Refrigeration and air-conditioning fitters join soft copper and aluminium tube with flare nuts. They need a hand-operated pipe flaring tool that makes the same sound flare every time, whoever holds it. Flares that are torn, lopsided or squeezed thin leak later, so the tool itself must end the forming instead of leaving it to feel.

Much of the work is on tube already fixed to a wall or a unit, with its nut in place. The tool must go on and come off beside the tube, and work where the handle can't make a full turn. Tube may be 0.1 mm under its nominal size and must still be held. The tool lives in a van, gets wet and dusty, and is dropped now and then. It makes some thousands of flares a year.

This is a premium trade tool: buyers pay for good flares and long life, but cost still counts. The maker is a hand-tool firm with general machining, fabrication, finishing and assembly. Its suppliers offer castings, forgings, pressings, mouldings, sintered parts, heat treatment, plating, springs and standard parts.

| Need | Target or limit |
|---|---|
| Yearly volume | 4,000 |
| Tube, outside diameter | 6.35, 7.94, 9.52, 12.7, 15.88, 19.05 mm |
| Tube wall | up to 1.2 mm, annealed |
| Flare (SAE 45°) | 45° ± 1° a side; 9.1, 11, 13.2, 16.6, 19.7, 24 mm across |
| Thrust at which forming ends by itself | 1.0 to 2.0 kN |
| Force on each side of the handle | 100 N at most |
| Handle swing that still makes progress | 15° at most, in and out |
| Mass | 2.0 kg at most |
| Packed size | 220 × 140 × 170 mm at most |

---

**What the flare asks for**

Three loads size the tool.

- Forming thrust: 1 to 2 kN between the cone and whatever holds the tube.
- Handle torque: 100 N on each wing at about 50 mm radius is 10 N m.
- Clamping: I allow 10 N m on an M10 screw. That gives about 10 / (0.2 × 0.010) = 5 kN.

The worst tube is 19.05 mm with a 1.2 mm wall, opened to 24 mm. A plain cone that bears all round has to stretch the whole ring at once: 67 mm² of wall × 150 MPa × ln(24/19.05) × 1.15 for friction is about 2.7 kN. That is over the limit, so the cone must work on a small part of the ring at a time.

**Main choices**

| Question | Chosen | Weighed against it | Why that loses |
|---|---|---|---|
| Forming | tilted cone that orbits and rolls on one line | fixed cone on the tube's axis | about 2.7 kN on the largest tube, and it rubs |
| Ending the forming | clutch released by a spring that feels thrust | torque clutch in the handle | at 1.12 kN the feed thread takes 1.8 N m with friction 0.10 and 3.2 N m with 0.20, so one torque setting spreads thrust almost twofold |
| Holding six sizes | one hinged bar with six holes | six pairs of loose dies | the largest pair still needs a 30 mm wide frame, and twelve pieces can get lost |
| Frame | drop forging | milling from solid | a 72 × 44 × 75 mm block weighs 1.9 kg, almost the whole allowance |

**A bar that opens beside the tube**

Two 15 mm square halves hinge near one end. The 26.5 mm seat of the largest hole sets their width: it leaves 1.75 mm to the outer face. The six seats add up to 105 mm; with the hinge, the tails and the gaps between seats the bar is 198.5 mm long.

Pinching the bevelled tails opens the bar by 15.5°. The gap is then 36 mm at the largest hole and 8.9 mm at the smallest, enough for a 6.35 mm tube to pass sideways.

Each hole is cut to its tube's nominal size with the halves 0.25 mm apart. They therefore bite across the joint before they meet, even on tube 0.1 mm undersize. Six shallow grooves in each hole add grip.

Every tube is set flush with the bar's face, so the depth of the seat sets the flare. Laid over at 45°, the wall above the throat brings the three largest tubes to 24.3, 20.2 and 16.8 mm, which is 0.2 to 0.5 mm over before the bend takes up some of it. Seats 0.5 mm deeper would add another 0.7 mm, and these tubes would have to be set below the face by eye.

The yoke slides along the bar, and one side screw does two jobs. Its point enters a dimple level with the hole, which centres the cone, and it squeezes the halves against the far wall of the yoke's window. Lips under the bar return the flaring thrust to the yoke. A cross pin and two tail stops keep the yoke on the bar.

**A cone that rolls at 45°**

The cone has a 37° half-angle and its axis leans 8°, so its working line stands at 45°. Its apex lies on the spindle's axis. The line reaches 23.5 mm diameter, which covers the inner face of a 24 mm flare.

On the smallest tube the load sits farthest from the bearings. At 1.12 kN of thrust the line carries 1.12 / sin 45° = 1.58 kN, of which 1.58 × sin 37° = 0.95 kN runs along the cone's stem. The front needle bearing sees about 2.8 kN and the rear one 1.5 kN. I choose full-complement needle bearings and a small thrust ball bearing.

**Stopping by thrust**

The M24 × 1.5 feed sleeve pushes the spindle through a die spring. The height of the spindle's plinth holds the spring 4.5 mm short of its free length: 4.5 × 204 N/mm = 920 N. Below that the feed is rigid.

Once the flare seats, the spindle stops and the sleeve goes on. After 1 mm more, at 5.5 × 204 = 1,120 N, a sprung dog in the collar reaches a ramp in the sleeve's flange and rides out. Feeding ends, and further turns smooth the flare under spring load. Backwards the dog meets a square wall within a turn and drives.

The dog's chamfer first lifts 0.2 mm sooner, at 5.3 × 204 = 1,080 N. A plinth 0.4 mm lower would bring that down to 1,000 N, the very edge of the band. A taller one would take the sleeve's stop, at 4.5 + 1.5 = 6.0 mm, past the 20 % that the spring is allowed.

A higher setting would sit better in the band. But 1.5 kN means 7.4 mm of compression, 25 % of this spring's length against the 20 % allowed, and a larger spring needs a larger thread and neck.

**Short strokes in both directions**

The handle's hub has 36 internal teeth, so it steps by 10°. A two-ended pawl rocks in the ratchet core, and a knob swings a sprung plunger across the pawl's back to choose the direction. On the back stroke a brass pad, pressed on the feed thread with 22 N, keeps the sleeve from following.

**Materials and processes at 4,000 a year**

| Pieces | Material | Process | What it asks of the shape |
|---|---|---|---|
| Yoke | C45 | drop forged, machined, painted | parting through the ribs, 5° draft or more, stock on foot and neck |
| Handle | 42CrMo4 | drop forged, hub milled, teeth broached, hardened, painted | lands wider than the teeth, so the broach runs through |
| Bar halves | C45 | square bar, milled, induction hardened along the tube holes, blackened | pin and hinge outside the hard zone |
| Cone | 100Cr6 | turned, hardened to 60 HRC, ground | full radius in the stem's waist |
| Spindle | 42CrMo4 | turned, slanted bore milled, head hardened and ground | lead-ins at the bearing seats |
| Feed sleeve, side screw | C45 | turned, hardened where they rub | relief behind the sleeve's thread |
| Collar | C45 | turned, drilled, blackened | walls kept beside the dog's bore |
| Ratchet core, pawl | 42CrMo4 | core turned and plated; pawl milled and hardened | slot open to the side |
| Dog, plunger | 16MnCr5 | turned, case hardened | chamfered or round tips |
| Knob, cross pin, hinge cups and spacer | 11SMnPb30 | turned; knob and pin plated, the rest blackened | plain diameters |
| Tommy bar | 42CrMo4 | cut from rod, ends pinched | soft enough to pinch |
| Neck ring | TPU | injection moulded | draft, even wall |
| Drag pad | brass | parted from rod | none |

Investment casting would also suit the yoke and handle. I take forging because the side screw bends the yoke's legs, and neither shape has an undercut across its parting plane.

Bearings, die spring, spring pins, pawl pin, nuts and screws are bought. The three small springs are coiled to order.

**Putting it together**

1. Snap the neck ring into the yoke. Fit the cone's bearings, the cone and its pin to the spindle, and pass the spindle up through the yoke.
2. Press in the cross pin, hinge the halves, slide the bar through, and fit the tail stops.
3. Fit the side screw and tommy bar, and pinch the bar's ends.
4. Stack thrust bearing and load spring, screw in the sleeve, and draw up the spring nut. Fit the drag pad, spring and screw.
5. Add the loaded collar, the handle and the loaded ratchet core. One spring pin through collar, core and spindle holds them all and can be punched out for service.

**Check against the brief**

| Target | Verdict |
|---|---|
| Six tube sizes | met |
| Tube 0.1 mm undersize | gripped across the joint only; holding to be tested |
| Wall to 1.2 mm | to be tested on 19.05 mm tube; if 1.08 kN doesn't seat the flare, spring, thread and neck must grow |
| 45° ± 1° | met in the geometry (37° + 8°, seats 90° included); flares to be measured |
| Flare diameters | to be tested, with every tube set flush with the bar's face |
| 1.0 to 2.0 kN | met with a nominal spring, 1.08 to 1.12 kN; missed with one more than 7 % softer, which the ±10 % usual for die springs allows; springs must be sorted to at least 189 N/mm, and every tool measured |
| 100 N a side | about 65 N estimated with friction 0.15 (2.5 N m in the feed thread, 3.9 N m at the head's bore); to be tested |
| 15° swing, in and out | met, 10° a tooth; the first stroke after reversing also takes up about 5° of play at the dog, and once the clutch has slipped it can take up to a turn of strokes before the feed backs out |
| 2.0 kg | met, about 1.7 kg |
| 220 × 140 × 170 mm | met, 199 × 119 × 147 mm with the feed up and the tommy bar lying along the bar |
| 4,000 a year, premium | processes suit it; not costed, so quotes are needed before release |
| On and off beside fixed tube, nut in place | met: the bar opens wider than each tube, the yoke's slot is 22 mm wide, and the nut waits under its foot, 22 mm below the tube's end |
| Wet, dust and drops | not shown: blackened steel must be kept oiled, the cone's bearings need a seal that isn't in the model yet, and drop loads on the sleeve's thin wall must be worked out |
| Long life | not shown: bearing life to be calculated from confirmed ratings, wear to be found by an endurance run |

**Where it is weak**

- The clutch works near the bottom of its band. It first lifts at 1,080 N, so a spring more than 7 % soft lets go too early, and the sleeve's stop already uses all of the spring's allowed 20 %. The thrust at which each finished tool lets go must be measured, and the spring changed if it is under 1,000 N.
- Along the bar each hole has its tube's full size, so undersize tube is held on two sides only.
- The depth of the three largest seats comes from geometry alone, which leaves out how the wall bends and stretches; test flares settle the exact depth.
- The 3 mm land that blunts the cone's tip runs 0.28 mm off the axis, though the apex itself is true.
- The sleeve has only 1.8 mm of wall round the spring's bore, at the relief behind its thread.
- The drag screw holds in 2 mm of thread. That suits one setting with thread locker, not frequent adjustment.
- The bearings' ratings still have to be confirmed with the supplier.

design.py (build123d, millimetres) builds the pieces and their assembly, and ends with product, the parts list, where each made piece names the folder of its shop programs. Its other words: bodies: what moves as one, the first standing still; joins: how the copies of a body hold; joints: a tree, each at 0 in the pose drawn; after: joints that move first; holds_by: the pair that keeps a setting, or hand, or load; stops: copies that meet at the end of a range; followers: pushed along until they touch; springs: their two ends; order: each copy with the way it comes from, and how far; show: about six seconds of the product at work; stands: false if it is held, hung or bolted down; comes_out: pulls right out; yearly: how many are made in a year; spec: the ratings, loads, sizes and flows of such a product; lead: screwed in along its way; aside: pushed off its place meanwhile. Part 1 of 2:

FILE: design.py
"""Eccentric 45 degree flaring tool with an overload clutch and a reversible ratchet handle."""
from functools import cache
from math import ceil, copysign, cos, degrees, radians, sqrt, tan

from build123d import *


CUT, UP = Mode.SUBTRACT, (Align.CENTER, Align.CENTER, Align.MIN)
PRESS, EDGE = 0.015, 0.5  # interference of the needle bearings (seats N6); the usual chamfer

# Clamp bar; y runs along it from the 3/8 inch hole
BAR, BAR_Z, BAR_EDGE = 15, 7, 0.5
BAR_TOP = BAR_Z + BAR
NOSE_Y, TAIL_Y, END_D, END_ANGLE = -96.5, 102, 11, 45
TUBES = [(-70.5, 19.05, 26.5), (-43.5, 15.88, 22), (-20, 12.7, 18.5)]  # place, inch tube, 90 degree seat for its SAE flare
TUBES += [(0, 9.52, 15), (16.5, 7.94, 12.5), (31, 6.35, 10.5)]  # the three small sizes
PINCH = 0.25  # the holes are round at their tubes' size while the halves stand so far apart; the seats, once they meet
GRIP_W, GRIP_DEPTH, GRIP_PITCH, GRIP_COUNT = 0.5, 0.2, 1.5, 6  # grooves that bite the tube
TICK_AHEAD, TICK_X, TICK_L, TICK_W = 19.5, -12.7, 2.6, 0.8
DIMPLE_D, POINT_SLOPE = 7, tan(radians(31))  # a drill's 118 degree point
CROSS_Y, CROSS_D, CROSS_L, CROSS_OUT, CROSS_HOLE, CROSS_DEPTH = -91, 5, 26, 4, 5.2, 8
CROSS_TIP, CROSS_TAPER, CROSS_SINK = 1.4, 3.5, 6.4  # point and countersink gather a half that hangs 2.5 low
CROSS_GRIP, CROSS_KNURL = 0.05, (6, 15)  # its knurl is so much over the hole, and the rest as much under
STOP_X, STOP_Y, STOP_D, STOP_L = 11.5, 95.5, 4, 10  # one under each tail
HINGE_Y, TAIL_ANGLE, HINGE_SINK, HINGE_PLAY, HINGE_FLOAT = 64, 11, 4.5, 0.1, 0.05
CUP_D, CUP_BORE, CUP_WEB, CUP_RIM, CUP_HOLE = 21, 15, 1.5, 2, 6.6  # rims in ring grooves
SPACER_D, SPACER_L = 9, BAR - HINGE_SINK - 2 * CUP_WEB
RECESS, GROOVE = CUP_WEB + HINGE_FLOAT, CUP_WEB + CUP_RIM + 2 * HINGE_PLAY

# Yoke; outlines are right halves, as corners with their radii
YOKE_H, TOP_D, TOP_SLOPE = 75, 34, 35
FORGE_DRAFT = 5  # yoke and handle are drop forged, not investment cast
RIB, RIB_Y = [(36, -0.5, 6), (36, 34, 20), (20, 54, 30), (17.5, 74, 0)], 4.5
LEGS, LEGS_Y = [(24.5, -3.5, 2), (24.5, 22.5, 0)], 17.5
PANEL = [(24.5, 17, 0), (24.5, 29.5, 7), (10.5, 39, 20), (9.5, 62, 40), (13.5, 82, 0)]
PANEL_Y, PANEL_TOP_Y, PANEL_KNEE, PANEL_R = 22, 18, 40, 42
NECK, NECK_Z, NECK_TAPER = [(13.5, -18.5, 5), (20, -7, 5), (20.6, 0, 0)], 24, 2.2
ARCH_W, ARCH_Z, ARCH_R = 38, 27.5, 5
WINDOW_LEFT, WINDOW_RIGHT, WINDOW_TOP = -BAR - 0.5, BAR + 0.05, BAR_TOP + 0.3
MOUTH_X, MOUTH_D = -17.5, 30  # the front mouth is widened, so that the bar can swing open
SLOT_W, SLOT_TOP, SLOT_R = 22, 27, 4  # the tube comes in at the front
GATE_W = 13.5  # the slot at the back passes the hinge nut, but not the tail stops, which span 17.6 with the bar wide open
BOSS_D, BOSS_X, SCREW_Z = 16, -37.5, 13
SIDE = Plane.YZ.shift_origin((0, 0, SCREW_Z))
DRAG_Y, DRAG_Z, DRAG_D, DRAG_L, DISH_D, DISH_Y = 20, 63.5, 4, 3, 10, 19
DRAG = Plane.XZ.shift_origin((0, 0, DRAG_Z))
DRAG_HOLE, DRAG_TAP, PAD_D, PAD_L = 3.3, 4, 3.2, 1.2  # a sprung pad brakes the sleeve on the ratchet's back stroke
DRAG_COIL, DRAG_WIRE, DRAG_COILS, DRAG_FREE = 3.1, 0.6, 3, 4.6  # 22 N
ARROW_X, ARROW_Z, ARROW_R = -15.5, 30.5, 2.2
RING_D, RING_H, RING_BORE = 31, 2.5, 24.4  # soft bumper round the feed thread
SPIGOT_D, SPIGOT_H, BEAD, BEAD_W, BEAD_PLAY = 28, 3, 0.4, 1.3, 0.2  # its bead snaps into a groove of the neck

# Side screw and tommy bar
SCREW_D, SCREW_PITCH, SCREW_L, POINT_D = 10, 1.5, 31, 2
SCREW_HEAD_D, SCREW_HEAD_L = 14, 13
POINT_L = (SCREW_D - POINT_D) / 2 * POINT_SLOPE
SCREW_X = -BAR + (DIMPLE_D - POINT_D) / 2 * POINT_SLOPE
TOMMY_D, TOMMY_L, TOMMY_HOLE = 6.5, 92, 6.7
TOMMY_X = SCREW_X - SCREW_L - SCREW_HEAD_L / 2
PINCHED_W, PINCHED_H, PINCHED_L, PINCHED_BLEND = 4.6, 8.2, 6, 2

# Cone and spindle, from the cone's apex
FLARE, TILT = 45, 8
APEX_Z, CONE_D, CONE_L, TIP_D, CONE_GAP = 18.5, 20, 13.5, 3, 0.4
FRONT_D, FRONT_SEAT, FRONT_S, FRONT_L = 10, 14, CONE_L + CONE_GAP, 10  # full-complement needle bearing HN1010: 2.8 kN, static rating 11.1
REAR_D, REAR_SEAT, REAR_S, REAR_L = 8, 12, 25.6, 8  # full-complement needle bearing HN0808: 1.5 kN, static rating 6.7
AXIAL_D, AXIAL_S, AXIAL_H, AXIAL_RACE = 6, REAR_S + REAR_L + 0.2, 4.5, 1.3  # thrust ball bearing F6-12M: 0.95 kN, static rating 1.6
NEEDLE_PLAY, STEM_EDGE, SEAT_LEAD_IN = 0.03, 0.2, 0.5
STEM_END, SOCKET_END = AXIAL_S + 2.5, AXIAL_S + AXIAL_H
KEEP_D, KEEP_L, KEEP_R, KEEP_S = 1.5, 20, 4.5, (FRONT_S + FRONT_L + REAR_S) / 2  # a pin beside the stem's waist keeps the cone in
WAIST_D, WAIST_R = 7, 1
SHAFT_D, SHAFT_PLAY = 8, 0.05
THRUST_D, THRUST_H, RACE_H = 16, 5, 1.5  # thrust ball bearing F8-16M
GUIDE_D, GUIDE_PLAY, LIFT = 27, 0.06, 3  # the hardened head runs in a greased bore of the yoke
HEAD_D, HEAD_LOW, HEAD_TOP, HEAD_BEVEL = GUIDE_D - GUIDE_PLAY, 12.5, 38.5, 2.5
GREASE_Z, GREASE_W, GREASE_D = 20, 2, 26
PLINTH_D, PLINTH_TOP = 17.4, 42  # its height sets the load spring's preload
DRAW_PITCH, DRAW_FROM, DRAW_TO, DRAW_NUT_H = 1, 74, 82, 4  # M8 x 1: a nut draws up the load spring
END_HOLE, SPINDLE_TOP = 6.8, 89.5  # the pin's holes are level when the spindle's end meets the floor of the core's bore
GUIDE_TOP = APEX_Z + HEAD_TOP + LIFT

# Feed sleeve, collar and clutch
FEED_D, FEED_PITCH, FEED_LEAD_IN = 24, 1.5, 0.6  # M24 x 1.5
FEED_ROOT, FEED_FLAT, RELIEF_D, RELIEF_W = 22.1, 0.25, 22, 3.15
NUT_BORE, NUT_ROOT, NUT_FLAT = 22.5, 24.2, 0.2  # its thread in the yoke, 12 long (ISO 965 length N)
FLANGE_D, FLANGE_H, COLLAR_Z = 31, 5, 94.5
COLLAR_D, COLLAR_H, COLLAR_EDGE = 33, 19, 0.7
DRAW_ROOM_D, DRAW_ROOM_H = 15.6, DRAW_NUT_H + 0.5
OVERRUN = 1.5  # how far the sleeve can go on once the cone has stopped
SLEEVE_Z = APEX_Z + HEAD_TOP + OVERRUN
SLEEVE_L = COLLAR_Z - SLEEVE_Z
THREAD_L = SLEEVE_L - FLANGE_H - RELIEF_W
SLEEVE_BORE, SLEEVE_ROOF, SLEEVE_HOLE = 18.4, 3.5, 8.3
LOAD_D, LOAD_BORE, LOAD_FREE = 18, 9, 30  # die spring, 204 N/mm: 920 N as fitted, 1120 N (18 %) at release, its allowed 20 % at the stop
LOAD_Z = APEX_Z + PLINTH_TOP + THRUST_H
LOAD_L = COLLAR_Z - SLEEVE_ROOF - LOAD_Z
DRAG_FITTED = DRAG_Y - DRAG_L - PAD_L - FEED_D / 2
DOG_R, DOG_D, DOG_OUT, DOG_GUIDE, DOG_HEAD_D, DOG_HEAD_L = 11.7, 3.9, 2, 5, 4.8, 1.2
DOG_EDGE, DOG_HOLE, DOG_BORE, PLUG_D, PLUG_L, PLUG_TAP, PLUG_ROOM = 0.2, 4.1, 5, 6, 5, 8, 6.4
DETENT_D, DETENT_WIRE, DETENT_COILS, DETENT_FREE, DETENT_L = 3.8, 0.4, 5, 9.5, 6.6  # the dog's spring
DOG_TOP = COLLAR_Z + DOG_GUIDE + DOG_HEAD_L
NOTCH_D, NOTCH_DEPTH, RAMP_DEPTH, RAMP_L = 5, 2.5, 1, 3.5
PIN_D, PIN_L, PIN_Z, PIN_WAY = 3.5, 30, 104.5, Vector(1, 0).rotate(Axis.Z, -30)  # spring pin in a through hole

# Ratchet; heights from the collar's shoulder
HUB_Z = COLLAR_Z + COLLAR_H
HUB_D, HUB_H, HUB_PLAY = 33, 14, 0.15
SIGN_X, SIGN_Z, SIGN_RISE = 7, 4, 0.6  # raised double arrow
WING = [(10, 1, 0), (44, 8.5, 8), (50.5, 5, 3.5), (60.5, 26, 5), (54, 31.5, 5), (29, 18, 30), (10, 17, 0)]
LOOP = [(19.5, 7, 2.5), (44, 12.5, 10), (49, 10.5, 1), (55.5, 26, 1.2), (30, 13.8, 35), (19.5, 13, 2.5)]
WING_Y, WING_EDGE, HANDLE_TURN = 4, 1.5, -40
HUB_STOCK, ROOT_TOP, ROOT_SLOPE = 2.5, 19.5, 30  # the hub as forged; the wings rise from its milled top
TEETH, TOOTH_TIP_D, TOOTH_ROOT_D, TOOTH_FLANK = 36, 24, 26, 40
LAND_D, LAND_H, RUN = 26.6, 2.7, 0.2  # plain lands under and over the teeth run on journals of collar and core
JOURNAL_D, JOURNAL_H, JOURNAL_EDGE = LAND_D - RUN, LAND_H - RUN, 0.3
CORE_D, CORE_FLANGE_D, CORE_FLANGE_H, CORE_EDGE = 23.4, 29, 2, 1.5
CORE_TOP = HUB_H + 2 * HUB_PLAY + CORE_FLANGE_H
SHANK_D, SHANK_END, SHANK_FLOOR = 13, -12.5, APEX_Z + SPINDLE_TOP - HUB_Z
PAWL_Z, PAWL_H, PAWL_SLOT, PAWL_FLOOR = 8.2, 5.8, 6, 2.8
PIVOT_R, PIVOT_D, PIVOT_L = 8.3, 3, 16
PAWL_BACK, PAWL_BOSS, PAWL_ROCK, PAWL_REACH = 2.8, 2.8, 12, 40
KNOB_D, KNOB_RIM, KNOB_H, KNOB_TURN = 24, 5.5, 8, 30
TRACK_W, TRACK_DEPTH = 3.4, 2.5  # the pawl's pin stands in this recess and stops the knob
TRACK_ARC = KNOB_TURN - degrees((TRACK_W - PIVOT_D) / 2 / PIVOT_R)
KNURLS, KNURL_ANGLE, KNURL_DEPTH = 60, 30, 0.3  # rolled diamond knurl
STEM_D, STEM_Z, PEG_D, PEG_Z, PEG_SCREW, PEG_ROOM = 10, 2, 4.5, -2, 3, 6
PEG_FLOAT, PEG_CORE, PEG_TAP, PEG_DRILL = 0.3, 2.5, 5.8, 6.8  # end play of the knob, and its M3 hole
KNOB_Z, PEG_END = CORE_TOP + HUB_PLAY, PEG_Z - PEG_FLOAT
PLUNGER_D, PLUNGER_L, PLUNGER_HOLE, PLUNGER_FLOOR = 3, 5.5, 3.1, -3.8
PLUNGER_COIL, PLUNGER_WIRE, PLUNGER_COILS, PLUNGER_FREE = 2.8, 0.3, 5, 7.3  # 2.5 N
PLUNGER_NOSE = (PIVOT_R * cos(radians(PAWL_ROCK)) - PAWL_BACK - PLUNGER_D / 2) / cos(radians(KNOB_TURN + PAWL_ROCK))
PLUNGER_TAIL = PLUNGER_NOSE + PLUNGER_D / 2 - PLUNGER_L


def rod(d, z0, z1, mode=Mode.ADD, on=Plane.XY):
    """A cylinder from z0 to z1 along the normal of a plane."""
    with Locations(on.offset((z0 + z1) / 2)):
        Cylinder(d / 2, abs(z1 - z0), mode=mode)


def drilled(d, depth, on):
    """A blind hole with the drill's point, along the normal of a plane."""
    rod(d, 0, depth, CUT, on)
    with Locations(on.offset(depth)):
        Cone(d / 2, 0, d / 2 * POINT_SLOPE, align=UP, mode=CUT)


def rim(builder, d, z):
    """The round edges of diameter d at height z."""
    return [e for e in builder.edges().filter_by(GeomType.CIRCLE) if abs(2 * e.radius - d) + abs(e.arc_center.Z - z) < 0.001]


def outline(corners):
    """A face through corners (x, y, radius)."""
    with BuildSketch() as sketch:
        Polygon(*[c[:2] for c in corners], align=None)
        for x, y, r in corners:
            if r:
                fillet(sketch.vertices().sort_by_distance((x, y, 0))[0], r)
    return sketch.sketch


def both_sides(half):
    return half + [(-x, y, r) for x, y, r in reversed(half)]


def drafted(face, depth, angle, edge=0):
    """What a die forms of an upright outline, from the parting plane toward -y."""
    with BuildPart() as slab:
        with BuildSketch(Plane.XZ):
            add(face)
        extrude(amount=depth, dir=(0, -1, 0))
        draft(slab.faces().sort_by(Axis.Y)[1:-1], Plane.XZ, angle)
        if edge:
            fillet(slab.faces().sort_by(Axis.Y)[0].edges(), edge)
    return slab.part


def feed_thread(root, crest, flat, z, length):
    """Turns of a 60 degree groove that starts on the +x side at height z; root and crest are diameters."""
    mouth = crest + copysign(0.1, crest - root)
    spread = flat / 2 + abs(mouth - root) / 2 * tan(radians(30))
    with BuildPart() as turn:
        with BuildLine() as path:
            Helix(FEED_PITCH, FEED_PITCH, root / 2)
        with BuildSketch(Plane.XZ):
            Polygon((root / 2, -flat / 2), (mouth / 2, -spread), (mouth / 2, spread), (root / 2, flat / 2), align=None)
        sweep(path=path.line, is_frenet=True)
    return [Pos(0, 0, z + k * FEED_PITCH) * turn.part for k in range(ceil(length / FEED_PITCH))]


def blended(body, feature, radius):
    """Two bodies that stand on the parting plane, joined with a fillet."""
    with BuildPart() as joined:
        add([body, feature])
        seam = new_edges(body, feature, combined=joined.part)
        fillet([e for e in seam if e.center().Y < -0.1 and e.center().Z < YOKE_H + 4], radius)
    return joined.part


@cache
def yoke_forging():
    """Parted through the ribs, with stock on the foot and the neck."""
    centre, top = PANEL_R - PANEL_Y, YOKE_H + 10
    with BuildPart() as panel:
        add(drafted(outline(both_sides(PANEL)), PANEL_Y + 1, FORGE_DRAFT))
        with BuildSketch(Plane.YZ):
            add(outline([(centre, 0, 0), (centre, top, 0), (-PANEL_TOP_Y, top, 0), (-PANEL_Y, PANEL_KNEE, 30), (-PANEL_Y, 0, 0)]))
        revolve(axis=Axis((0, centre, 0), (0, 0, 1)), mode=Mode.INTERSECT)
        fillet([e for e in panel.edges() if e.bounding_box().max.Y < -RIB_Y and abs(e.center().X) > 5], 0.8)
    with BuildPart() as neck:
        with BuildSketch(Plane.XY.offset(NECK_Z)):
            add(outline(both_sides(NECK)))
            mirror(about=Plane.XZ)
        extrude(amount=YOKE_H + 5 - NECK_Z, taper=NECK_TAPER)
        split(bisect_by=Plane.XZ)
    with BuildPart() as boss:
        rod(BOSS_D, BOSS_X, -BAR, on=SIDE)
        fillet(boss.edges().sort_by(Axis.X)[0], 1.5)
        split(bisect_by=Plane.XZ)
    body = blended(panel.part, neck.part, 1.5) + drafted(outline(both_sides(LEGS)), LEGS_Y, FORGE_DRAFT, 1)
    body = blended(body, drafted(outline(both_sides(RIB)), RIB_Y, 7, 2), 2)
    with BuildPart() as forging:
        add(blended(body, boss.part, 1.4))
        with BuildSketch(Plane.XZ.offset(LEGS_Y)):
            add(outline(both_sides([(ARCH_W / 2, 0, 0), (ARCH_W / 2, ARCH_Z, ARCH_R)])))
        extrude(amount=PANEL_Y - LEGS_Y + 1, taper=-7, mode=CUT)
        mirror(about=Plane.XZ)
        limits = drafted(outline([(BOSS_X + 0.1, -10, 0), (50, -10, 0), (50, YOKE_H + 3, 0), (BOSS_X + 0.1, YOKE_H + 3, 0)]), PANEL_Y + 1, 7)
        add(limits + limits.mirror(Plane.XZ), mode=Mode.INTERSECT)
        fall = TOP_D / 2 * tan(radians(TOP_SLOPE))
        with BuildSketch(Plane.YZ):
            Polygon((0, YOKE_H + fall), (TOP_D, YOKE_H - fall), (TOP_D, YOKE_H + fall), align=None)
        revolve(axis=Axis.Z, mode=CUT)
        with Locations(Plane((0, -DISH_Y, DRAG_Z), z_dir=(0, -1, 0))):
            Cone(DISH_D / 2 - 1, DISH_D / 2 + 2, 3, align=UP, mode=CUT)
        with BuildSketch(Plane.XZ.offset(LEGS_Y + 1)):  # the arrow that is set to the bar's lines
            with Locations((ARROW_X, ARROW_Z)):
                RegularPolygon(ARROW_R, 3, rotation=-90)
        extrude(amount=2, taper=-10, mode=CUT)
    return forging.part


def make_yoke():
    with BuildPart() as yoke:
        add(yoke_forging())
        split(bisect_by=Plane.XY, keep=Keep.TOP)
        split(bisect_by=Plane.XY.offset(YOKE_H), keep=Keep.BOTTOM)
        for width, length in ((SLOT_W, PANEL_Y), (GATE_W, -PANEL_Y)):
            with BuildSketch(Plane.XZ):
                RectangleRounded(width, 2 * SLOT_TOP, SLOT_R)
            extrude(amount=length, mode=CUT)
        with BuildSketch(Plane.XZ):
            with Locations((WINDOW_LEFT, BAR_Z)):
                Rectangle(WINDOW_RIGHT - WINDOW_LEFT, WINDOW_TOP - BAR_Z, align=Align.MIN)
        extrude(amount=PANEL_Y, both=True, mode=CUT)
        rod(MOUTH_D, BAR_Z, WINDOW_TOP, CUT, Plane((MOUTH_X + MOUTH_D / 2, -LEGS_Y, 0)))
        rod(GUIDE_D, 0, GUIDE_TOP, CUT)
        rod(NUT_BORE, GUIDE_TOP, YOKE_H, CUT)
        rod(SPIGOT_D, YOKE_H - SPIGOT_H, YOKE_H, CUT)
        rod(SPIGOT_D + 2 * BEAD + BEAD_PLAY, YOKE_H - SPIGOT_H, YOKE_H - SPIGOT_H + BEAD_W, CUT)
        add(feed_thread(NUT_ROOT, NUT_BORE, NUT_FLAT, SLEEVE_Z + FEED_PITCH / 2, YOKE_H - GUIDE_TOP), mode=CUT)
        rod(SCREW_D, BOSS_X, WINDOW_LEFT, CUT, SIDE)  # M10
        rod(DRAG_HOLE, 0, PANEL_Y, CUT, DRAG)
        rod(DRAG_D, DISH_Y - DRAG_TAP, PANEL_Y, CUT, DRAG)  # M4
    return yoke.part


def bar_half(side):
    """The half on the side of +x (1) or -x (-1), with its underside on z = 0."""
    play = 2 * HINGE_PLAY
    with BuildPart() as half:
        with BuildSketch(Plane.XZ.offset(-NOSE_Y)):
            with Locations((side * BAR / 2, BAR / 2)):
                RectangleRounded(BAR, BAR, BAR_EDGE)
        extrude(amount=NOSE_Y - TAIL_Y)
        run = (BAR - END_D / 2) * tan(radians(END_ANGLE))
        with BuildSketch(Plane(origin=(side * BAR / 2, 0, BAR / 2))):
            Polygon((0, NOSE_Y), (END_D / 2, NOSE_Y), (BAR, NOSE_Y + run), (BAR, TAIL_Y - run), (END_D / 2, TAIL_Y), (0, TAIL_Y), align=None)
        revolve(axis=Axis((side * BAR / 2, 0, BAR / 2), (0, 1, 0)), mode=Mode.INTERSECT)
        for y, tube, seat in TUBES:
            with Locations((-side * PINCH / 2, y, BAR)):
                Hole(tube / 2)
            with Locations(Plane((0, y, BAR), z_dir=(0, 0, -1))):
                Cone(seat / 2, 0, seat / 2 / tan(radians(FLARE)), align=UP, mode=CUT)
            with Locations([(-side * PINCH / 2, y, GRIP_PITCH * (k + 1)) for k in range(GRIP_COUNT)]):
                Cylinder(tube / 2 + GRIP_DEPTH, GRIP_W, mode=CUT)
        for face, sink in ((Plane((0, HINGE_Y, 0)), 0), (Plane((0, HINGE_Y, BAR), z_dir=(0, 0, -1)), HINGE_SINK)):
            rod(CUP_D + play, 0, sink + RECESS, CUT, face)
            with BuildSketch(face):
                Circle(CUP_D / 2 + HINGE_PLAY)
                Circle(CUP_BORE / 2 - HINGE_PLAY, mode=CUT)
            extrude(amount=sink + GROOVE, mode=CUT)
        rod(SPACER_D + play, 0, BAR, CUT, Plane((0, HINGE_Y, 0)))
        with BuildSketch():
            spread = (TAIL_Y - HINGE_Y) * tan(radians(TAIL_ANGLE))
            Polygon((0, HINGE_Y), (spread, TAIL_Y), (-spread, TAIL_Y), align=None)
        extrude(amount=BAR, mode=CUT)
        rod(STOP_D, 0, BAR, CUT, Plane((side * STOP_X, STOP_Y, 0)))  # M4
    return half.part


ACROSS = Plane((0, CROSS_Y, BAR / 2), z_dir=(1, 0, 0))

def make_left_half():
    with BuildPart() as half:
        add(bar_half(-1))
        rod(CROSS_D, -BAR, 0, CUT, ACROSS)
        with Locations([Plane((-BAR, y, SCREW_Z - BAR_Z), z_dir=(1, 0, 0)) for y, _, _ in TUBES]):
            Cone(DIMPLE_D / 2, 0, DIMPLE_D / 2 * POINT_SLOPE, align=UP, mode=CUT)
        with BuildSketch(Plane.XY.offset(BAR)):
            with Locations([(TICK_X, y - TICK_AHEAD) for y, _, _ in TUBES]):
                SlotCenterToCenter(TICK_L, TICK_W)
        extrude(amount=-0.47 * TICK_W, taper=45, mode=CUT)
    return half.part


def make_right_half():
    with BuildPart() as half:
        add(bar_half(1))
        drilled(CROSS_HOLE, CROSS_DEPTH, ACROSS)  # takes the cross pin's end
        with Locations(ACROSS):
            Cone(CROSS_SINK / 2, 0, CROSS_SINK / 2, align=UP, mode=CUT)
    return half.part

def make_cross_pin():
    """Outer end on z = 0."""
    shank = CROSS_D - CROSS_GRIP
    with BuildPart() as pin:
        rod(shank, 0, CROSS_L - CROSS_TAPER)
        chamfer(rim(pin, shank, 0), EDGE)
        rod(CROSS_D + CROSS_GRIP, *CROSS_KNURL)  # knurled
        with Locations((0, 0, CROSS_L - CROSS_TAPER)):
            Cone(shank / 2, CROSS_TIP / 2, CROSS_TAPER, align=UP)
    return pin.part


def make_hinge_cup():
    with BuildPart() as cup:
        rod(CUP_D, 0, CUP_WEB + CUP_RIM)
        chamfer(rim(cup, CUP_D, CUP_WEB + CUP_RIM), EDGE)
        rod(CUP_BORE, CUP_WEB, CUP_WEB + CUP_RIM, CUT)
        Hole(CUP_HOLE / 2)
    return cup.part


def tube(outer, inner, length):
    with BuildPart() as sleeve:
        rod(outer, 0, length)
        Hole(inner / 2)
    return sleeve.part


def make_hinge_spacer():
    return tube(SPACER_D, CUP_HOLE, SPACER_L)


def make_side_screw():
    """Point on z = 0, head above."""
    top = SCREW_L + SCREW_HEAD_L
    with BuildPart() as screw:
        Cone(POINT_D / 2, SCREW_D / 2, POINT_L, align=UP)
        rod(SCREW_D, POINT_L, SCREW_L)  # M10
        rod(SCREW_HEAD_D, SCREW_L, top)
        chamfer(rim(screw, SCREW_HEAD_D, top) + rim(screw, SCREW_HEAD_D, SCREW_L), EDGE)
        rod(TOMMY_HOLE, -SCREW_HEAD_D, SCREW_HEAD_D, CUT, Plane.XZ.shift_origin((0, 0, top - SCREW_HEAD_L / 2)))
    return screw.part


def make_tommy_bar():
    pinch = TOMMY_L / 2 - PINCHED_L
    with BuildPart() as bar:
        rod(TOMMY_D, 0, pinch - PINCHED_BLEND)
        with BuildSketch(Plane.XY.offset(pinch - PINCHED_BLEND)):
            Circle(TOMMY_D / 2)
        with BuildSketch(Plane.XY.offset(pinch)):
            SlotOverall(PINCHED_H, PINCHED_W)
        loft()
        extrude(bar.faces().sort_by(Axis.Z)[-1], PINCHED_L)
        chamfer(bar.faces().sort_by(Axis.Z)[-1].edges(), EDGE)
        mirror(about=Plane.XY)
    return bar.part


def make_neck_ring():
    with BuildPart() as ring:
        rod(RING_D, 0, RING_H)
        fillet(rim(ring, RING_D, RING_H), 1.5)
        rod(SPIGOT_D, BEAD_PLAY - SPIGOT_H, 0)
        with Locations((0, 0, BEAD_PLAY - SPIGOT_H)):
            Cone(SPIGOT_D / 2 - BEAD / 2, SPIGOT_D / 2 + BEAD, BEAD_W - 1.5 * BEAD_PLAY, align=UP)
        with Locations((0, 0, -SPIGOT_H)):
            Cone(RING_BORE / 2, RING_BORE / 2 + 0.1, SPIGOT_H + RING_H, align=UP, mode=CUT)
    return ring.part


def make_feed_sleeve():
    with BuildPart() as sleeve:
        with BuildSketch(Plane.XZ):
            Polygon((0, 0), (RELIEF_D / 2, 0), (FEED_D / 2, FEED_LEAD_IN), (FEED_D / 2, THREAD_L - (FEED_D - RELIEF_D) / 2), (RELIEF_D / 2, THREAD_L), (0, THREAD_L), align=None)
        revolve(axis=Axis.Z)
        add(feed_thread(FEED_ROOT, FEED_D, FEED_FLAT, -FEED_PITCH, THREAD_L + 2 * FEED_PITCH), mode=CUT)
        rod(RELIEF_D, THREAD_L, SLEEVE_L)
        rod(FLANGE_D, SLEEVE_L - FLANGE_H, SLEEVE_L)
        chamfer(rim(sleeve, FLANGE_D, SLEEVE_L) + rim(sleeve, FLANGE_D, SLEEVE_L - FLANGE_H), EDGE)
        rod(SLEEVE_BORE, 0, SLEEVE_L - SLEEVE_ROOF, CUT)
        Hole(SLEEVE_HOLE / 2)
        rod(NOTCH_D, SLEEVE_L - NOTCH_DEPTH, SLEEVE_L, CUT, Plane((DOG_R, 0, 0)))
        with BuildSketch(Plane((DOG_R, 0, SLEEVE_L - RAMP_DEPTH))):  # the dog rides out clockwise and catches the other way
            Circle(NOTCH_D / 2)
        way = Vector(0, -RAMP_L, RAMP_DEPTH)
        extrude(amount=way.length, dir=way, mode=CUT)
        with BuildSketch(Plane.YZ.shift_origin((0, 0, SLEEVE_L)).offset(DOG_R)):
            Polygon((0, 0), (-RAMP_L, 0), (0, -RAMP_DEPTH), align=None)
        extrude(amount=NOTCH_D / 2, both=True, mode=CUT)
    return sleeve.part


SLANT = Plane(Rot(0, TILT, 0))
KEEP = Plane.XZ.shift_origin(SLANT.from_local_coords((-KEEP_R, 0, KEEP_S)))


def pin_hole(z):
    rod(PIN_D, -COLLAR_D, COLLAR_D, CUT, Plane((0, 0, z), z_dir=PIN_WAY))


def make_spindle():
    shaft, end = SHAFT_D - SHAFT_PLAY, END_HOLE - SHAFT_PLAY
    with BuildPart() as spindle:
        rod(HEAD_D, HEAD_LOW, HEAD_TOP)
        chamfer(rim(spindle, HEAD_D, HEAD_LOW), HEAD_BEVEL)
        chamfer(rim(spindle, HEAD_D, HEAD_TOP), EDGE)
        rod(GUIDE_D, GREASE_Z, GREASE_Z + GREASE_W, CUT)
        rod(GREASE_D, GREASE_Z, GREASE_Z + GREASE_W)
        rod(PLINTH_D, HEAD_TOP, PLINTH_TOP)
        rod(shaft, PLINTH_TOP, DRAW_TO)  # M8 x 1 at its top
        chamfer(rim(spindle, shaft, DRAW_TO), (shaft - end) / 2)
        rod(end, DRAW_TO, SPINDLE_TOP)
        chamfer(rim(spindle, end, SPINDLE_TOP), STEM_EDGE)
        rod(CONE_D + 1, 0, FRONT_S, CUT, SLANT)
        for d, mouth, floor in ((FRONT_SEAT, FRONT_S, KEEP_S), (REAR_SEAT, KEEP_S, SOCKET_END)):
            rod(d - PRESS, 0, floor, CUT, SLANT)
            with Locations(SLANT.offset(mouth)):
                Cone(d / 2 + SEAT_LEAD_IN * tan(radians(30)), d / 2 - SEAT_LEAD_IN * tan(radians(30)), 2 * SEAT_LEAD_IN, align=UP, mode=CUT)
        rod(KEEP_D, -HEAD_D, HEAD_D, CUT, KEEP)
        pin_hole(PIN_Z - APEX_Z)
    return spindle.part


def make_cone():
    slope, spigot = tan(radians(FLARE - TILT)), AXIAL_D - NEEDLE_PLAY
    with BuildPart() as cone:
        with BuildSketch(Plane.XZ):
            Polygon((0, TIP_D / 2 / slope), (TIP_D / 2, TIP_D / 2 / slope), (CONE_D / 2, CONE_D / 2 / slope), (CONE_D / 2, CONE_L), (0, CONE_L), align=None)
        revolve(axis=Axis.Z)
        rod(FRONT_D, CONE_L, KEEP_S - WAIST_R)
        fillet(rim(cone, FRONT_D, CONE_L), CONE_GAP)
        rod(WAIST_D + 2 * WAIST_R, KEEP_S - WAIST_R, KEEP_S)
        rod(REAR_D, KEEP_S, AXIAL_S)
        rod(spigot, AXIAL_S, STEM_END)
        chamfer(rim(cone, FRONT_D, KEEP_S - WAIST_R) + rim(cone, REAR_D, AXIAL_S) + rim(cone, spigot, STEM_END), STEM_EDGE)
        with BuildSketch(Plane.XZ):  # the waist, with a full radius
            with Locations((WAIST_D / 2 + WAIST_R, KEEP_S)):
                Circle(WAIST_R)
        revolve(axis=Axis.Z, mode=CUT)
    return cone.part


def make_collar():
    top = COLLAR_H + JOURNAL_H
    with BuildPart() as collar:
        rod(COLLAR_D, 0, COLLAR_H)
        chamfer(collar.edges().filter_by(GeomType.CIRCLE), COLLAR_EDGE)
        rod(JOURNAL_D, COLLAR_H, top)
        Hole(SHANK_D / 2)
        chamfer(rim(collar, JOURNAL_D, top), JOURNAL_EDGE)
        chamfer(rim(collar, SHANK_D, top), EDGE)
        rod(DRAW_ROOM_D, 0, DRAW_ROOM_H, CUT)
        dog = Plane((DOG_R, 0, 0))
        rod(DOG_HOLE, 0, DOG_GUIDE, CUT, dog)
        rod(DOG_BORE, DOG_GUIDE, COLLAR_H, CUT, dog)
        rod(PLUG_D, COLLAR_H - PLUG_TAP, COLLAR_H, CUT, dog)  # M6
        rod(PLUG_ROOM, COLLAR_H, top, CUT, dog)
        pin_hole(PIN_Z - COLLAR_Z)
    return collar.part


def make_dog():
    with BuildPart() as dog:
        rod(DOG_D, -DOG_OUT, DOG_GUIDE)
        chamfer(rim(dog, DOG_D, -DOG_OUT), DOG_EDGE)
        rod(DOG_HEAD_D, DOG_GUIDE, DOG_GUIDE + DOG_HEAD_L)
    return dog.part


def make_core():
    flange = CORE_TOP - CORE_FLANGE_H
    with BuildPart() as core:
        rod(SHANK_D - SHAFT_PLAY, SHANK_END, JOURNAL_H)
        rod(CORE_D, JOURNAL_H, flange)
        rod(JOURNAL_D, flange - JOURNAL_H, flange)
        rod(CORE_FLANGE_D, flange, CORE_TOP)
        chamfer(rim(core, SHANK_D - SHAFT_PLAY, SHANK_END) + rim(core, CORE_D, JOURNAL_H), EDGE)
        chamfer(rim(core, JOURNAL_D, flange - JOURNAL_H), JOURNAL_EDGE)
        fillet(rim(core, CORE_FLANGE_D, CORE_TOP), CORE_EDGE)
        rod(STEM_D, STEM_Z, CORE_TOP, CUT)
        rod(PEG_D + RUN, PEG_Z, STEM_Z, CUT)
        rod(PEG_ROOM, SHANK_FLOOR, PEG_Z, CUT)
        rod(END_HOLE, SHANK_END, SHANK_FLOOR, CUT)
        with Locations((PAWL_FLOOR, 0, PAWL_Z)):
            Box(CORE_D, CORE_D, PAWL_SLOT, align=(Align.MIN, Align.CENTER, Align.CENTER), mode=CUT)
        rod(PIVOT_D + 0.1, JOURNAL_H, CORE_TOP, CUT, Plane((PIVOT_R, 0, 0)))
        pin_hole(PIN_Z - HUB_Z)
    return core.part


def pawl_outline():
    """About its pivot. Rocked over, one end's corner fills a gap between the handle's teeth."""
    seat = Vector(TOOTH_ROOT_D / 2 + 0.05, 0).rotate(Axis.Z, PAWL_REACH)
    nose = (seat - Vector(PIVOT_R, 0)).rotate(Axis.Z, PAWL_ROCK)
    flank = nose - Vector(1.5, 0).rotate(Axis.Z, PAWL_REACH + PAWL_ROCK + TOOTH_FLANK)
    heel = nose.Y - (nose.X + PAWL_BACK) * tan(radians(PAWL_REACH + PAWL_ROCK - TOOTH_FLANK))
    half = [(PAWL_BOSS, 1.5, 2), (flank.X, flank.Y, 3), (nose.X, nose.Y, 0.3), (-PAWL_BACK, heel, 0.5)]
    return outline(half + [(x, -y, r) for x, y, r in reversed(half)])


def make_pawl():
    with BuildPart() as pawl:
        extrude(pawl_outline(), PAWL_H)
        Hole(PIVOT_D / 2 + 0.1)
    return pawl.part


def tooth_points():
    root, tip = TOOTH_ROOT_D / 2, TOOTH_TIP_D / 2
    width = 0.1 + (root - tip) * tan(radians(TOOTH_FLANK))
    gap = [Vector(tip, -width), Vector(root, -0.1), Vector(root, 0.1), Vector(tip, width)]
    return [tuple(p.rotate(Axis.Z, k * 360 / TEETH))[:2] for k in range(TEETH) for p in gap]


def make_knob():
    """In the core's coordinates."""
    low, furrow = KNOB_Z, Box(KNURL_DEPTH * sqrt(2), KNURL_DEPTH * sqrt(2), KNOB_H)
    with BuildPart() as knob:
        with BuildSketch(Plane.XZ):
            with BuildLine():
                Polyline((0, low + KNOB_H), (0, low), (KNOB_D / 2, low), (KNOB_D / 2, low + KNOB_RIM))  # knurled rim
                TangentArc((0, low + KNOB_H), (KNOB_D / 2, low + KNOB_RIM), tangent=(1, 0))
            make_face()
        revolve(axis=Axis.Z)
        chamfer(rim(knob, KNOB_D, low), EDGE)
        for hand in (1, -1):
            with PolarLocations(0, KNURLS):
                add(Pos(KNOB_D / 2, 0, low + KNOB_RIM / 2) * Rot(hand * KNURL_ANGLE, 0, 0) * Rot(0, 0, 45) * furrow, mode=CUT)
        with BuildSketch(Plane.XY.offset(low)):
            SlotArc(Edge.make_circle(PIVOT_R, start_angle=-TRACK_ARC, end_angle=TRACK_ARC), TRACK_W)
        extrude(amount=TRACK_DEPTH, dir=(0, 0, 1), mode=CUT)
        rod(STEM_D - RUN, STEM_Z, low)
        rod(PEG_D, PEG_END, STEM_Z)
        drilled(PEG_CORE, PEG_DRILL, Plane.XY.offset(PEG_END))
        rod(PEG_SCREW, PEG_END, PEG_END + PEG_TAP, CUT)  # M3
        rod(PLUNGER_HOLE, PLUNGER_FLOOR, STEM_D, CUT, Plane.YZ.shift_origin((0, 0, PAWL_Z)))
    return knob.part


def make_plunger():
    """Tail on z = 0."""
    with BuildPart() as plunger:
        rod(PLUNGER_D, 0, PLUNGER_L - PLUNGER_D / 2)
        with Locations((0, 0, PLUNGER_L - PLUNGER_D / 2)):
            Sphere(PLUNGER_D / 2, arc_size1=0, align=UP)
    return plunger.part


@cache
def handle_forging():
    """Parted through the wings, with stock over and under the hub."""
    with BuildPart() as hub:
        add(drafted(outline(both_sides([(HUB_D, -HUB_STOCK, 0), (HUB_D, ROOT_TOP, 0)])), HUB_D, FORGE_DRAFT))
        rod(HUB_D, -HUB_H, 2 * HUB_H, Mode.INTERSECT)
    with BuildPart() as arrow:
        with BuildSketch(Plane.XZ.shift_origin((0, 0, SIGN_Z))):
            Rectangle(2 * SIGN_X, 1.4)
            with PolarLocations(SIGN_X, 2):
                RegularPolygon(2.6, 3)
        extrude(amount=HUB_D)
        rod(HUB_D + 2 * SIGN_RISE, 0, HUB_H, Mode.INTERSECT)
    with BuildPart() as forging:
        wing = drafted(outline(WING) - outline(LOOP), WING_Y, FORGE_DRAFT, WING_EDGE)  # a web in the loop is punched out with the flash
        add(blended(hub.part, wing, 2))
        split(bisect_by=Plane.YZ)
        mirror(about=Plane.XZ)
        mirror(about=Plane.YZ)
        add(arrow.part)
    return forging.part


def make_handle():
    with BuildPart() as handle:
        add(handle_forging())
        split(bisect_by=Plane.XY)
        with Locations((0, 0, HUB_H)):
            Cone(HUB_D / 2 + 0.1, HUB_D / 2 + 0.1 + HUB_H * tan(radians(ROOT_SLOPE)), HUB_H, align=UP, mode=CUT)
        with BuildSketch():
            Polygon(*tooth_points(), align=None)
        extrude(amount=HUB_H, mode=CUT)
        for z in (0, HUB_H - LAND_H):
            rod(LAND_D, z, z + LAND_H, CUT)
    return handle.part


def make_load_spring():
    return tube(LOAD_D, LOAD_BORE, LOAD_L)


def make_detent_spring():
    return tube(DETENT_D, DETENT_D - 2 * DETENT_WIRE, DETENT_L)


def make_plunger_spring():
    return tube(PLUNGER_COIL, PLUNGER_COIL - 2 * PLUNGER_WIRE, PLUNGER_TAIL - PLUNGER_FLOOR)


def make_drag_spring():
    return tube(DRAG_COIL, DRAG_COIL - 2 * DRAG_WIRE, DRAG_FITTED)


def make_drag_pad():
    with BuildPart() as pad:
        rod(PAD_D, 0, PAD_L)
    return pad.part


def make_screw(d, length, key, head_d=0, head_h=0, button=False):
    with BuildPart() as screw:
        rod(d, -length, 0)
        chamfer(rim(screw, d, -length), d / 10)
        if head_d:
            rod(head_d, 0, head_h)
            fillet(rim(screw, head_d, head_h), 0.85 * head_h if button else d / 10)
        with BuildSketch(Plane.XY.offset(head_h)):
            RegularPolygon(key / 2, 6, major_radius=False)
        extrude(amount=-d / 2, mode=CUT)
    return screw.part


def make_nut(d, across, height):
    with BuildPart() as nut:
        with BuildSketch():
            RegularPolygon(across / 2, 6, major_radius=False)
        extrude(amount=height)
        Hole(d / 2)
    return nut.part


def make_dowel(d, length):
    with BuildPart() as dowel:
        rod(d, 0, length)
        chamfer(dowel.edges().filter_by(GeomType.CIRCLE), d / 10)
    return dowel.part


if __name__ == "__main__":
    cup, stop = make_hinge_cup(), make_screw(STOP_D, STOP_L, 3, 7, 4)
    slant = Pos(0, 0, APEX_Z) * Rot(0, TILT, 0)
    hinge, hub = Pos(0, HINGE_Y, BAR_Z), Pos(0, 0, HUB_Z)
    selector = Pos(0, 0, HUB_Z + PAWL_Z) * Rot(0, 0, KNOB_TURN) * Rot(0, 90, 0)
    assembly = Compound(children=[
        Location() * make_yoke(),  # Yoke-1
        Pos(0, 0, YOKE_H) * make_neck_ring(),  # Neck ring-1
        DRAG.offset(FEED_D / 2).location * make_drag_pad(),  # Drag pad-1
        DRAG.offset(FEED_D / 2 + PAD_L).location * make_drag_spring(),  # Drag spring-1
        DRAG.offset(DRAG_Y).location * make_screw(DRAG_D, DRAG_L, 2),  # Drag screw-1
        Pos(0, 0, BAR_Z) * make_right_half(),  # Right half-1
        Pos(0, 0, BAR_Z) * make_left_half(),  # Left half-1
        hinge * cup,  # Hinge cup-1
        hinge * Pos(0, 0, BAR - HINGE_SINK) * Rot(180, 0, 0) * cup,  # Hinge cup-2
        hinge * Pos(0, 0, CUP_WEB) * make_hinge_spacer(),  # Hinge spacer-1
        hinge * Pos(0, 0, BAR - HINGE_SINK) * make_screw(6, 16, 4, 10.5, 3.3, True),  # Hinge screw-1

        hinge * Pos(0, 0, -5.2) * make_nut(6, 10, 5.2),  # Hinge nut-1
        Pos(-BAR - CROSS_OUT, CROSS_Y, BAR_Z + BAR / 2) * Rot(0, 90, 0) * make_cross_pin(),  # Cross pin-1
        *[Pos(x, STOP_Y, BAR_Z) * Rot(180, 0, 0) * stop for x in (STOP_X, -STOP_X)],  # Tail stop
        Pos(SCREW_X, 0, SCREW_Z) * Rot(0, -90, 0) * make_side_screw(),  # Side screw-1
        Pos(TOMMY_X, 0, SCREW_Z) * Rot(90, 0, 90) * make_tommy_bar(),  # Tommy bar-1
        Pos(0, 0, SLEEVE_Z) * make_feed_sleeve(),  # Feed sleeve-1
        Pos(0, 0, APEX_Z) * make_spindle(),  # Spindle-1
        slant * make_cone(),  # Cone-1
        slant * Pos(0, 0, FRONT_S) * tube(FRONT_SEAT, FRONT_D + NEEDLE_PLAY, FRONT_L),  # Front bearing-1
        slant * Pos(0, 0, REAR_S) * tube(REAR_SEAT, REAR_D + NEEDLE_PLAY, REAR_L),  # Rear bearing-1
        slant * Pos(0, 0, AXIAL_S) * tube(REAR_SEAT - 0.2, AXIAL_D, AXIAL_RACE),  # Cone shaft race-1
        slant * Pos(0, 0, AXIAL_S + AXIAL_RACE) * tube(REAR_SEAT, AXIAL_D + 0.2, AXIAL_H - AXIAL_RACE),  # Cone ball race-1

        Pos(0, 0, APEX_Z) * KEEP.offset(-KEEP_L / 2).location * tube(KEEP_D, KEEP_D - 0.6, KEEP_L),  # Cone pin-1
        Pos(0, 0, LOAD_Z - THRUST_H) * tube(THRUST_D - 0.2, SHAFT_D, RACE_H),  # Shaft race-1
        Pos(0, 0, LOAD_Z - THRUST_H + RACE_H) * tube(THRUST_D, SHAFT_D + 0.2, THRUST_H - RACE_H),  # Ball race-1
        Pos(0, 0, LOAD_Z) * make_load_spring(),  # Load spring-1
        Pos(0, 0, COLLAR_Z) * make_nut(SHAFT_D, 13, DRAW_NUT_H),  # Spring nut-1
        Pos(0, 0, COLLAR_Z) * make_collar(),  # Collar-1
        Pos(DOG_R, 0, COLLAR_Z) * make_dog(),  # Dog-1
        Pos(DOG_R, 0, DOG_TOP) * make_detent_spring(),  # Detent spring-1
        Pos(DOG_R, 0, DOG_TOP + DETENT_L + PLUG_L) * make_screw(PLUG_D, PLUG_L, 3),  # Dog plug-1
        Plane((0, 0, PIN_Z), z_dir=PIN_WAY).offset(-PIN_L / 2).location * tube(PIN_D, PIN_D - 1.5, PIN_L),  # Spring pin-1
        hub * make_core(),  # Core-1
        hub * Pos(PIVOT_R, 0, PAWL_Z - PAWL_H / 2) * Rot(0, 0, -PAWL_ROCK) * make_pawl(),  # Pawl-1
        hub * Pos(PIVOT_R, 0, JOURNAL_H) * make_dowel(PIVOT_D, PIVOT_L),  # Pawl pin-1
        hub * Rot(0, 0, KNOB_TURN) * make_knob(),  # Knob-1
        hub * Pos(0, 0, PEG_END) * Rot(180, 0, 0) * make_screw(PEG_SCREW, 5, 2, 5.7, 1.65, True),  # Knob screw-1
        selector * Pos(0, 0, PLUNGER_FLOOR) * make_plunger_spring(),  # Plunger spring-1
        selector * Pos(0, 0, PLUNGER_TAIL) * make_plunger(),  # Plunger-1
        hub * Pos(0, 0, HUB_PLAY) * Rot(0, 0, HANDLE_TURN) * make_handle(),  # Handle-1
    ])

GOLD, BLACK = "#c8bb9b paint", "blackened steel"
C45, ALLOY, CASE, FREE = "steel C45", "alloy steel 42CrMo4", "case-hardening steel 16MnCr5", "free-cutting steel 11SMnPb30"  # alloy bar is bought quenched and tempered
ABOVE, BELOW = [0, 0, 1], [0, 0, -1]
SELECTOR, PAWL_LEVEL = Vector(1, 0).rotate(Axis.Z, KNOB_TURN), Vector(0, 0, HUB_Z + PAWL_Z)
LOOSE, OPENING, RELEASE = 720, 15.5, DOG_OUT - RAMP_DEPTH + 0.2
RAISED, LOWERED = 360 * LIFT / FEED_PITCH, -360 * (APEX_Z - BAR_TOP + TUBES[0][2] / 2) / FEED_PITCH
SEATED = -360 * (APEX_Z - BAR_TOP + TUBES[3][2] / 2) / FEED_PITCH
OPEN_AT, LAST_AT = LEGS_Y + 3.5 - STOP_Y, -CROSS_Y - CROSS_D / 2 - LEGS_Y
HEAD = ["Spindle-1", "Cone ball race-1", "Cone shaft race-1", "Rear bearing-1", "Front bearing-1", "Cone-1", "Cone pin-1"]
TOMMY_RUN = TOMMY_L / 2 - PINCHED_L - PINCHED_BLEND - SCREW_HEAD_D / 2 + 1


def put(copy, way, travel):
    return {"put": [copy], "from": way, "travel": travel}


def thread(male, d, pitch, start, end):
    return {"male": male, "d": d, "pitch": pitch, "from": start, "to": end}


def made(name, material, finish, **more):
    return {name: {"folder": name.lower().replace(" ", "_"), "material": material, "finish": finish, **more}}


product = {
    "name": "Eccentric flaring tool with ratchet handle",
    "yearly": 4000,
    "pieces": {
        **made("Yoke", C45, GOLD, threads=[thread(False, SCREW_D, SCREW_PITCH, [BOSS_X, 0, SCREW_Z], [WINDOW_LEFT, 0, SCREW_Z])]),
        **made("Neck ring", "TPU", "#d3212c plastic"),
        **made("Right half", C45, BLACK),
        **made("Left half", C45, BLACK),
        **made("Cross pin", FREE, "zinc steel"),
        **made("Hinge cup", FREE, BLACK),
        **made("Hinge spacer", FREE, BLACK),
        **made("Side screw", C45, BLACK, threads=[thread(True, SCREW_D, SCREW_PITCH, [0, 0, 0], [0, 0, SCREW_L - 3])]),
        **made("Tommy bar", ALLOY, BLACK, set=True),
        **made("Feed sleeve", C45, BLACK),
        **made("Spindle", ALLOY, BLACK, threads=[thread(True, SHAFT_D, DRAW_PITCH, [0, 0, DRAW_FROM], [0, 0, DRAW_TO])]),
        **made("Cone", "bearing steel 100Cr6", "steel"),
        **made("Collar", C45, BLACK),
        **made("Dog", CASE, "steel"),
        **made("Detent spring", "spring steel", "steel"),
        **made("Core", ALLOY, "chrome"),
        **made("Pawl", ALLOY, BLACK),
        **made("Knob", FREE, "chrome"),
        **made("Plunger", CASE, "steel"),
        **made("Plunger spring", "spring steel", "steel"),
        **made("Drag pad", "brass C360", "brass"),
        **made("Drag spring", "spring steel", "steel"),
        **made("Handle", ALLOY, GOLD),
        "Drag screw": {"bought": f"ISO4026 M{DRAG_D}x{DRAG_L}"},
        "Hinge screw": {"bought": "ISO7380 M6x16", "finish": BLACK},
        "Hinge nut": {"bought": "ISO4032 M6", "finish": BLACK},
        "Tail stop": {"bought": f"ISO4762 M{STOP_D}x{STOP_L}", "finish": "zinc steel"},
        "Shaft race": {"bought": "thrust ball bearing F8-16M", "material": "steel", "finish": "steel"},
        "Ball race": {"bought": "thrust ball bearing F8-16M", "material": "steel", "finish": "steel"},
        "Load spring": {"bought": f"die spring JIS B 5012 extra heavy {LOAD_D}x{LOAD_BORE}x{LOAD_FREE}, 204 N/mm", "material": "spring steel", "finish": "brown paint"},
        "Spring nut": {"bought": f"ISO4035 M{SHAFT_D}x{DRAW_PITCH}"},
        "Front bearing": {"bought": "full-complement drawn cup needle bearing HN1010", "material": "steel", "finish": "steel"},
        "Rear bearing": {"bought": "full-complement drawn cup needle bearing HN0808", "material": "steel", "finish": "steel"},
        "Cone shaft race": {"bought": "thrust ball bearing F6-12M", "material": "steel", "finish": "steel"},
        "Cone ball race": {"bought": "thrust ball bearing F6-12M", "material": "steel", "finish": "steel"},
        "Cone pin": {"bought": f"spring pin ISO 8752 {KEEP_D}x{KEEP_L}", "material": "spring steel", "finish": BLACK},
        "Dog plug": {"bought": f"ISO4026 M{PLUG_D}x{PLUG_L}"},
        "Spring pin": {"bought": f"spring pin ISO 8752 {PIN_D}x{PIN_L}", "material": "spring steel", "finish": BLACK},
        "Pawl pin": {"bought": f"hardened dowel ISO 8734 {PIVOT_D}x{PIVOT_L}", "material": "steel", "finish": "steel"},
        "Knob screw": {"bought": f"ISO7380 M{PEG_SCREW}x5"},
    },
    "bodies": {
        "yoke": ["Yoke-1", "Neck ring-1", "Drag pad-1", "Drag spring-1", "Drag screw-1"],
        "bar": ["Right half-1", "Hinge cup-1", "Hinge cup-2", "Hinge spacer-1", "Hinge screw-1", "Hinge nut-1", "Tail stop-1"],
        "jaw": ["Left half-1", "Cross pin-1", "Tail stop-2"],
        "side screw": ["Side screw-1"],
        "tommy bar": ["Tommy bar-1"],
        "sleeve": ["Feed sleeve-1", "Load spring-1"],
        "spring seat": ["Ball race-1"],
        "spindle": ["Spindle-1", "Front bearing-1", "Rear bearing-1", "Cone ball race-1", "Cone pin-1", "Shaft race-1", "Spring nut-1", "Collar-1", "Detent spring-1", "Dog plug-1", "Spring pin-1", "Core-1", "Pawl pin-1"],
        "cone": ["Cone-1", "Cone shaft race-1"],
        "dog": ["Dog-1"],
        "handle": ["Handle-1"],
        "pawl": ["Pawl-1"],
        "knob": ["Knob-1", "Knob screw-1", "Plunger spring-1"],
        "plunger": ["Plunger-1"],
    },
    "joins": [
        ["Neck ring-1", "Yoke-1", "snap"],
        ["Cross pin-1", "Left half-1", "press"],
        ["Front bearing-1", "Spindle-1", "press"],
        ["Rear bearing-1", "Spindle-1", "press"],
        ["Cone ball race-1", "Spindle-1", "press"],
        ["Cone pin-1", "Spindle-1", "press"],
        ["Spring pin-1", "Collar-1", "press"],
        ["Spring pin-1", "Core-1", "press"],
        ["Spring pin-1", "Spindle-1", "press"],
        ["Dog plug-1", "Collar-1", "glue"],  # these seven threads get thread locker
        ["Spring nut-1", "Spindle-1", "glue"],
        ["Drag screw-1", "Yoke-1", "glue"],
        ["Hinge nut-1", "Hinge screw-1", "glue"],
        ["Knob screw-1", "Knob-1", "glue"],
        ["Tail stop-1", "Right half-1", "glue"],
        ["Tail stop-2", "Left half-1", "glue"],
    ],
    "joints": [
        {"name": "clamp", "type": "screw", "on": "yoke", "moves": "side screw", "at": [0, 0, SCREW_Z], "axis": [-1, 0, 0], "pitch": SCREW_PITCH, "range": [0, 360 * ceil((SCREW_X - BOSS_X) / SCREW_PITCH)], "comes_out": True},
        {"name": "tommy", "type": "slide", "on": "side screw", "moves": "tommy bar", "at": [TOMMY_X, 0, SCREW_Z], "axis": [0, 1, 0], "range": [-TOMMY_RUN, TOMMY_RUN], "holds_by": "hand"},
        {"name": "size", "type": "slide", "on": "yoke", "moves": "bar", "at": [0, 0, BAR_Z + BAR / 2], "axis": [0, 1, 0], "range": [OPEN_AT, LAST_AT], "after": {"clamp": LOOSE, "feed": RAISED}, "holds_by": ["Side screw-1", "Left half-1"]},
        {"name": "open", "type": "hinge", "on": "bar", "moves": "jaw", "at": [0, HINGE_Y, BAR_Z], "axis": [0, 0, -1], "range": [0, OPENING], "after": {"clamp": LOOSE, "feed": RAISED, "size": OPEN_AT}, "holds_by": "hand"},
        {"name": "feed", "type": "screw", "on": "yoke", "moves": "sleeve", "at": [0, 0, YOKE_H], "axis": [0, 0, 1], "pitch": FEED_PITCH, "range": [LOWERED, RAISED], "after": {"clamp": LOOSE, "size": -TUBES[0][0]}, "holds_by": ["Drag pad-1", "Feed sleeve-1"]},  # the stroke over the 3/4 inch hole; in use the side screw is tight again first
        {"name": "overload", "type": "slide", "on": "sleeve", "moves": "spring seat", "at": [0, 0, LOAD_Z], "axis": [0, 0, 1], "range": [0, OVERRUN], "after": {"feed": SEATED}},  # it gives wherever the flare stops the cone
        {"name": "slip", "type": "hinge", "on": "spring seat", "moves": "spindle", "at": [0, 0, LOAD_Z], "axis": [0, 0, -1], "after": {"overload": RELEASE}},  # clockwise only; the other way the dog catches
        {"name": "dog", "type": "slide", "on": "spindle", "moves": "dog", "at": [DOG_R, 0, COLLAR_Z], "axis": [0, 0, 1], "range": [0, RAMP_DEPTH]},
        {"name": "roll", "type": "hinge", "on": "spindle", "moves": "cone", "at": [0, 0, APEX_Z], "axis": list(SLANT.z_dir)},
        {"name": "ratchet", "type": "hinge", "on": "spindle", "moves": "handle", "at": [0, 0, HUB_Z], "axis": [0, 0, 1], "holds_by": ["Pawl-1", "Handle-1"]},  # free one way only; the other way the pawl drives the spindle
        {"name": "pawl", "type": "hinge", "on": "spindle", "moves": "pawl", "at": [PIVOT_R, 0, HUB_Z + PAWL_Z], "axis": [0, 0, 1], "range": [0, PAWL_ROCK]},  # with the knob reversed it rocks as far again and drives with its other end
        {"name": "reverse", "type": "hinge", "on": "spindle", "moves": "knob", "at": [0, 0, HUB_Z], "axis": [0, 0, -1], "range": [0, 2 * KNOB_TURN], "holds_by": ["Plunger-1", "Pawl-1"]},
        {"name": "plunger", "type": "slide", "on": "knob", "moves": "plunger", "at": list(SELECTOR * PLUNGER_TAIL + PAWL_LEVEL), "axis": list(SELECTOR), "range": [-1.4, 0]},
    ],
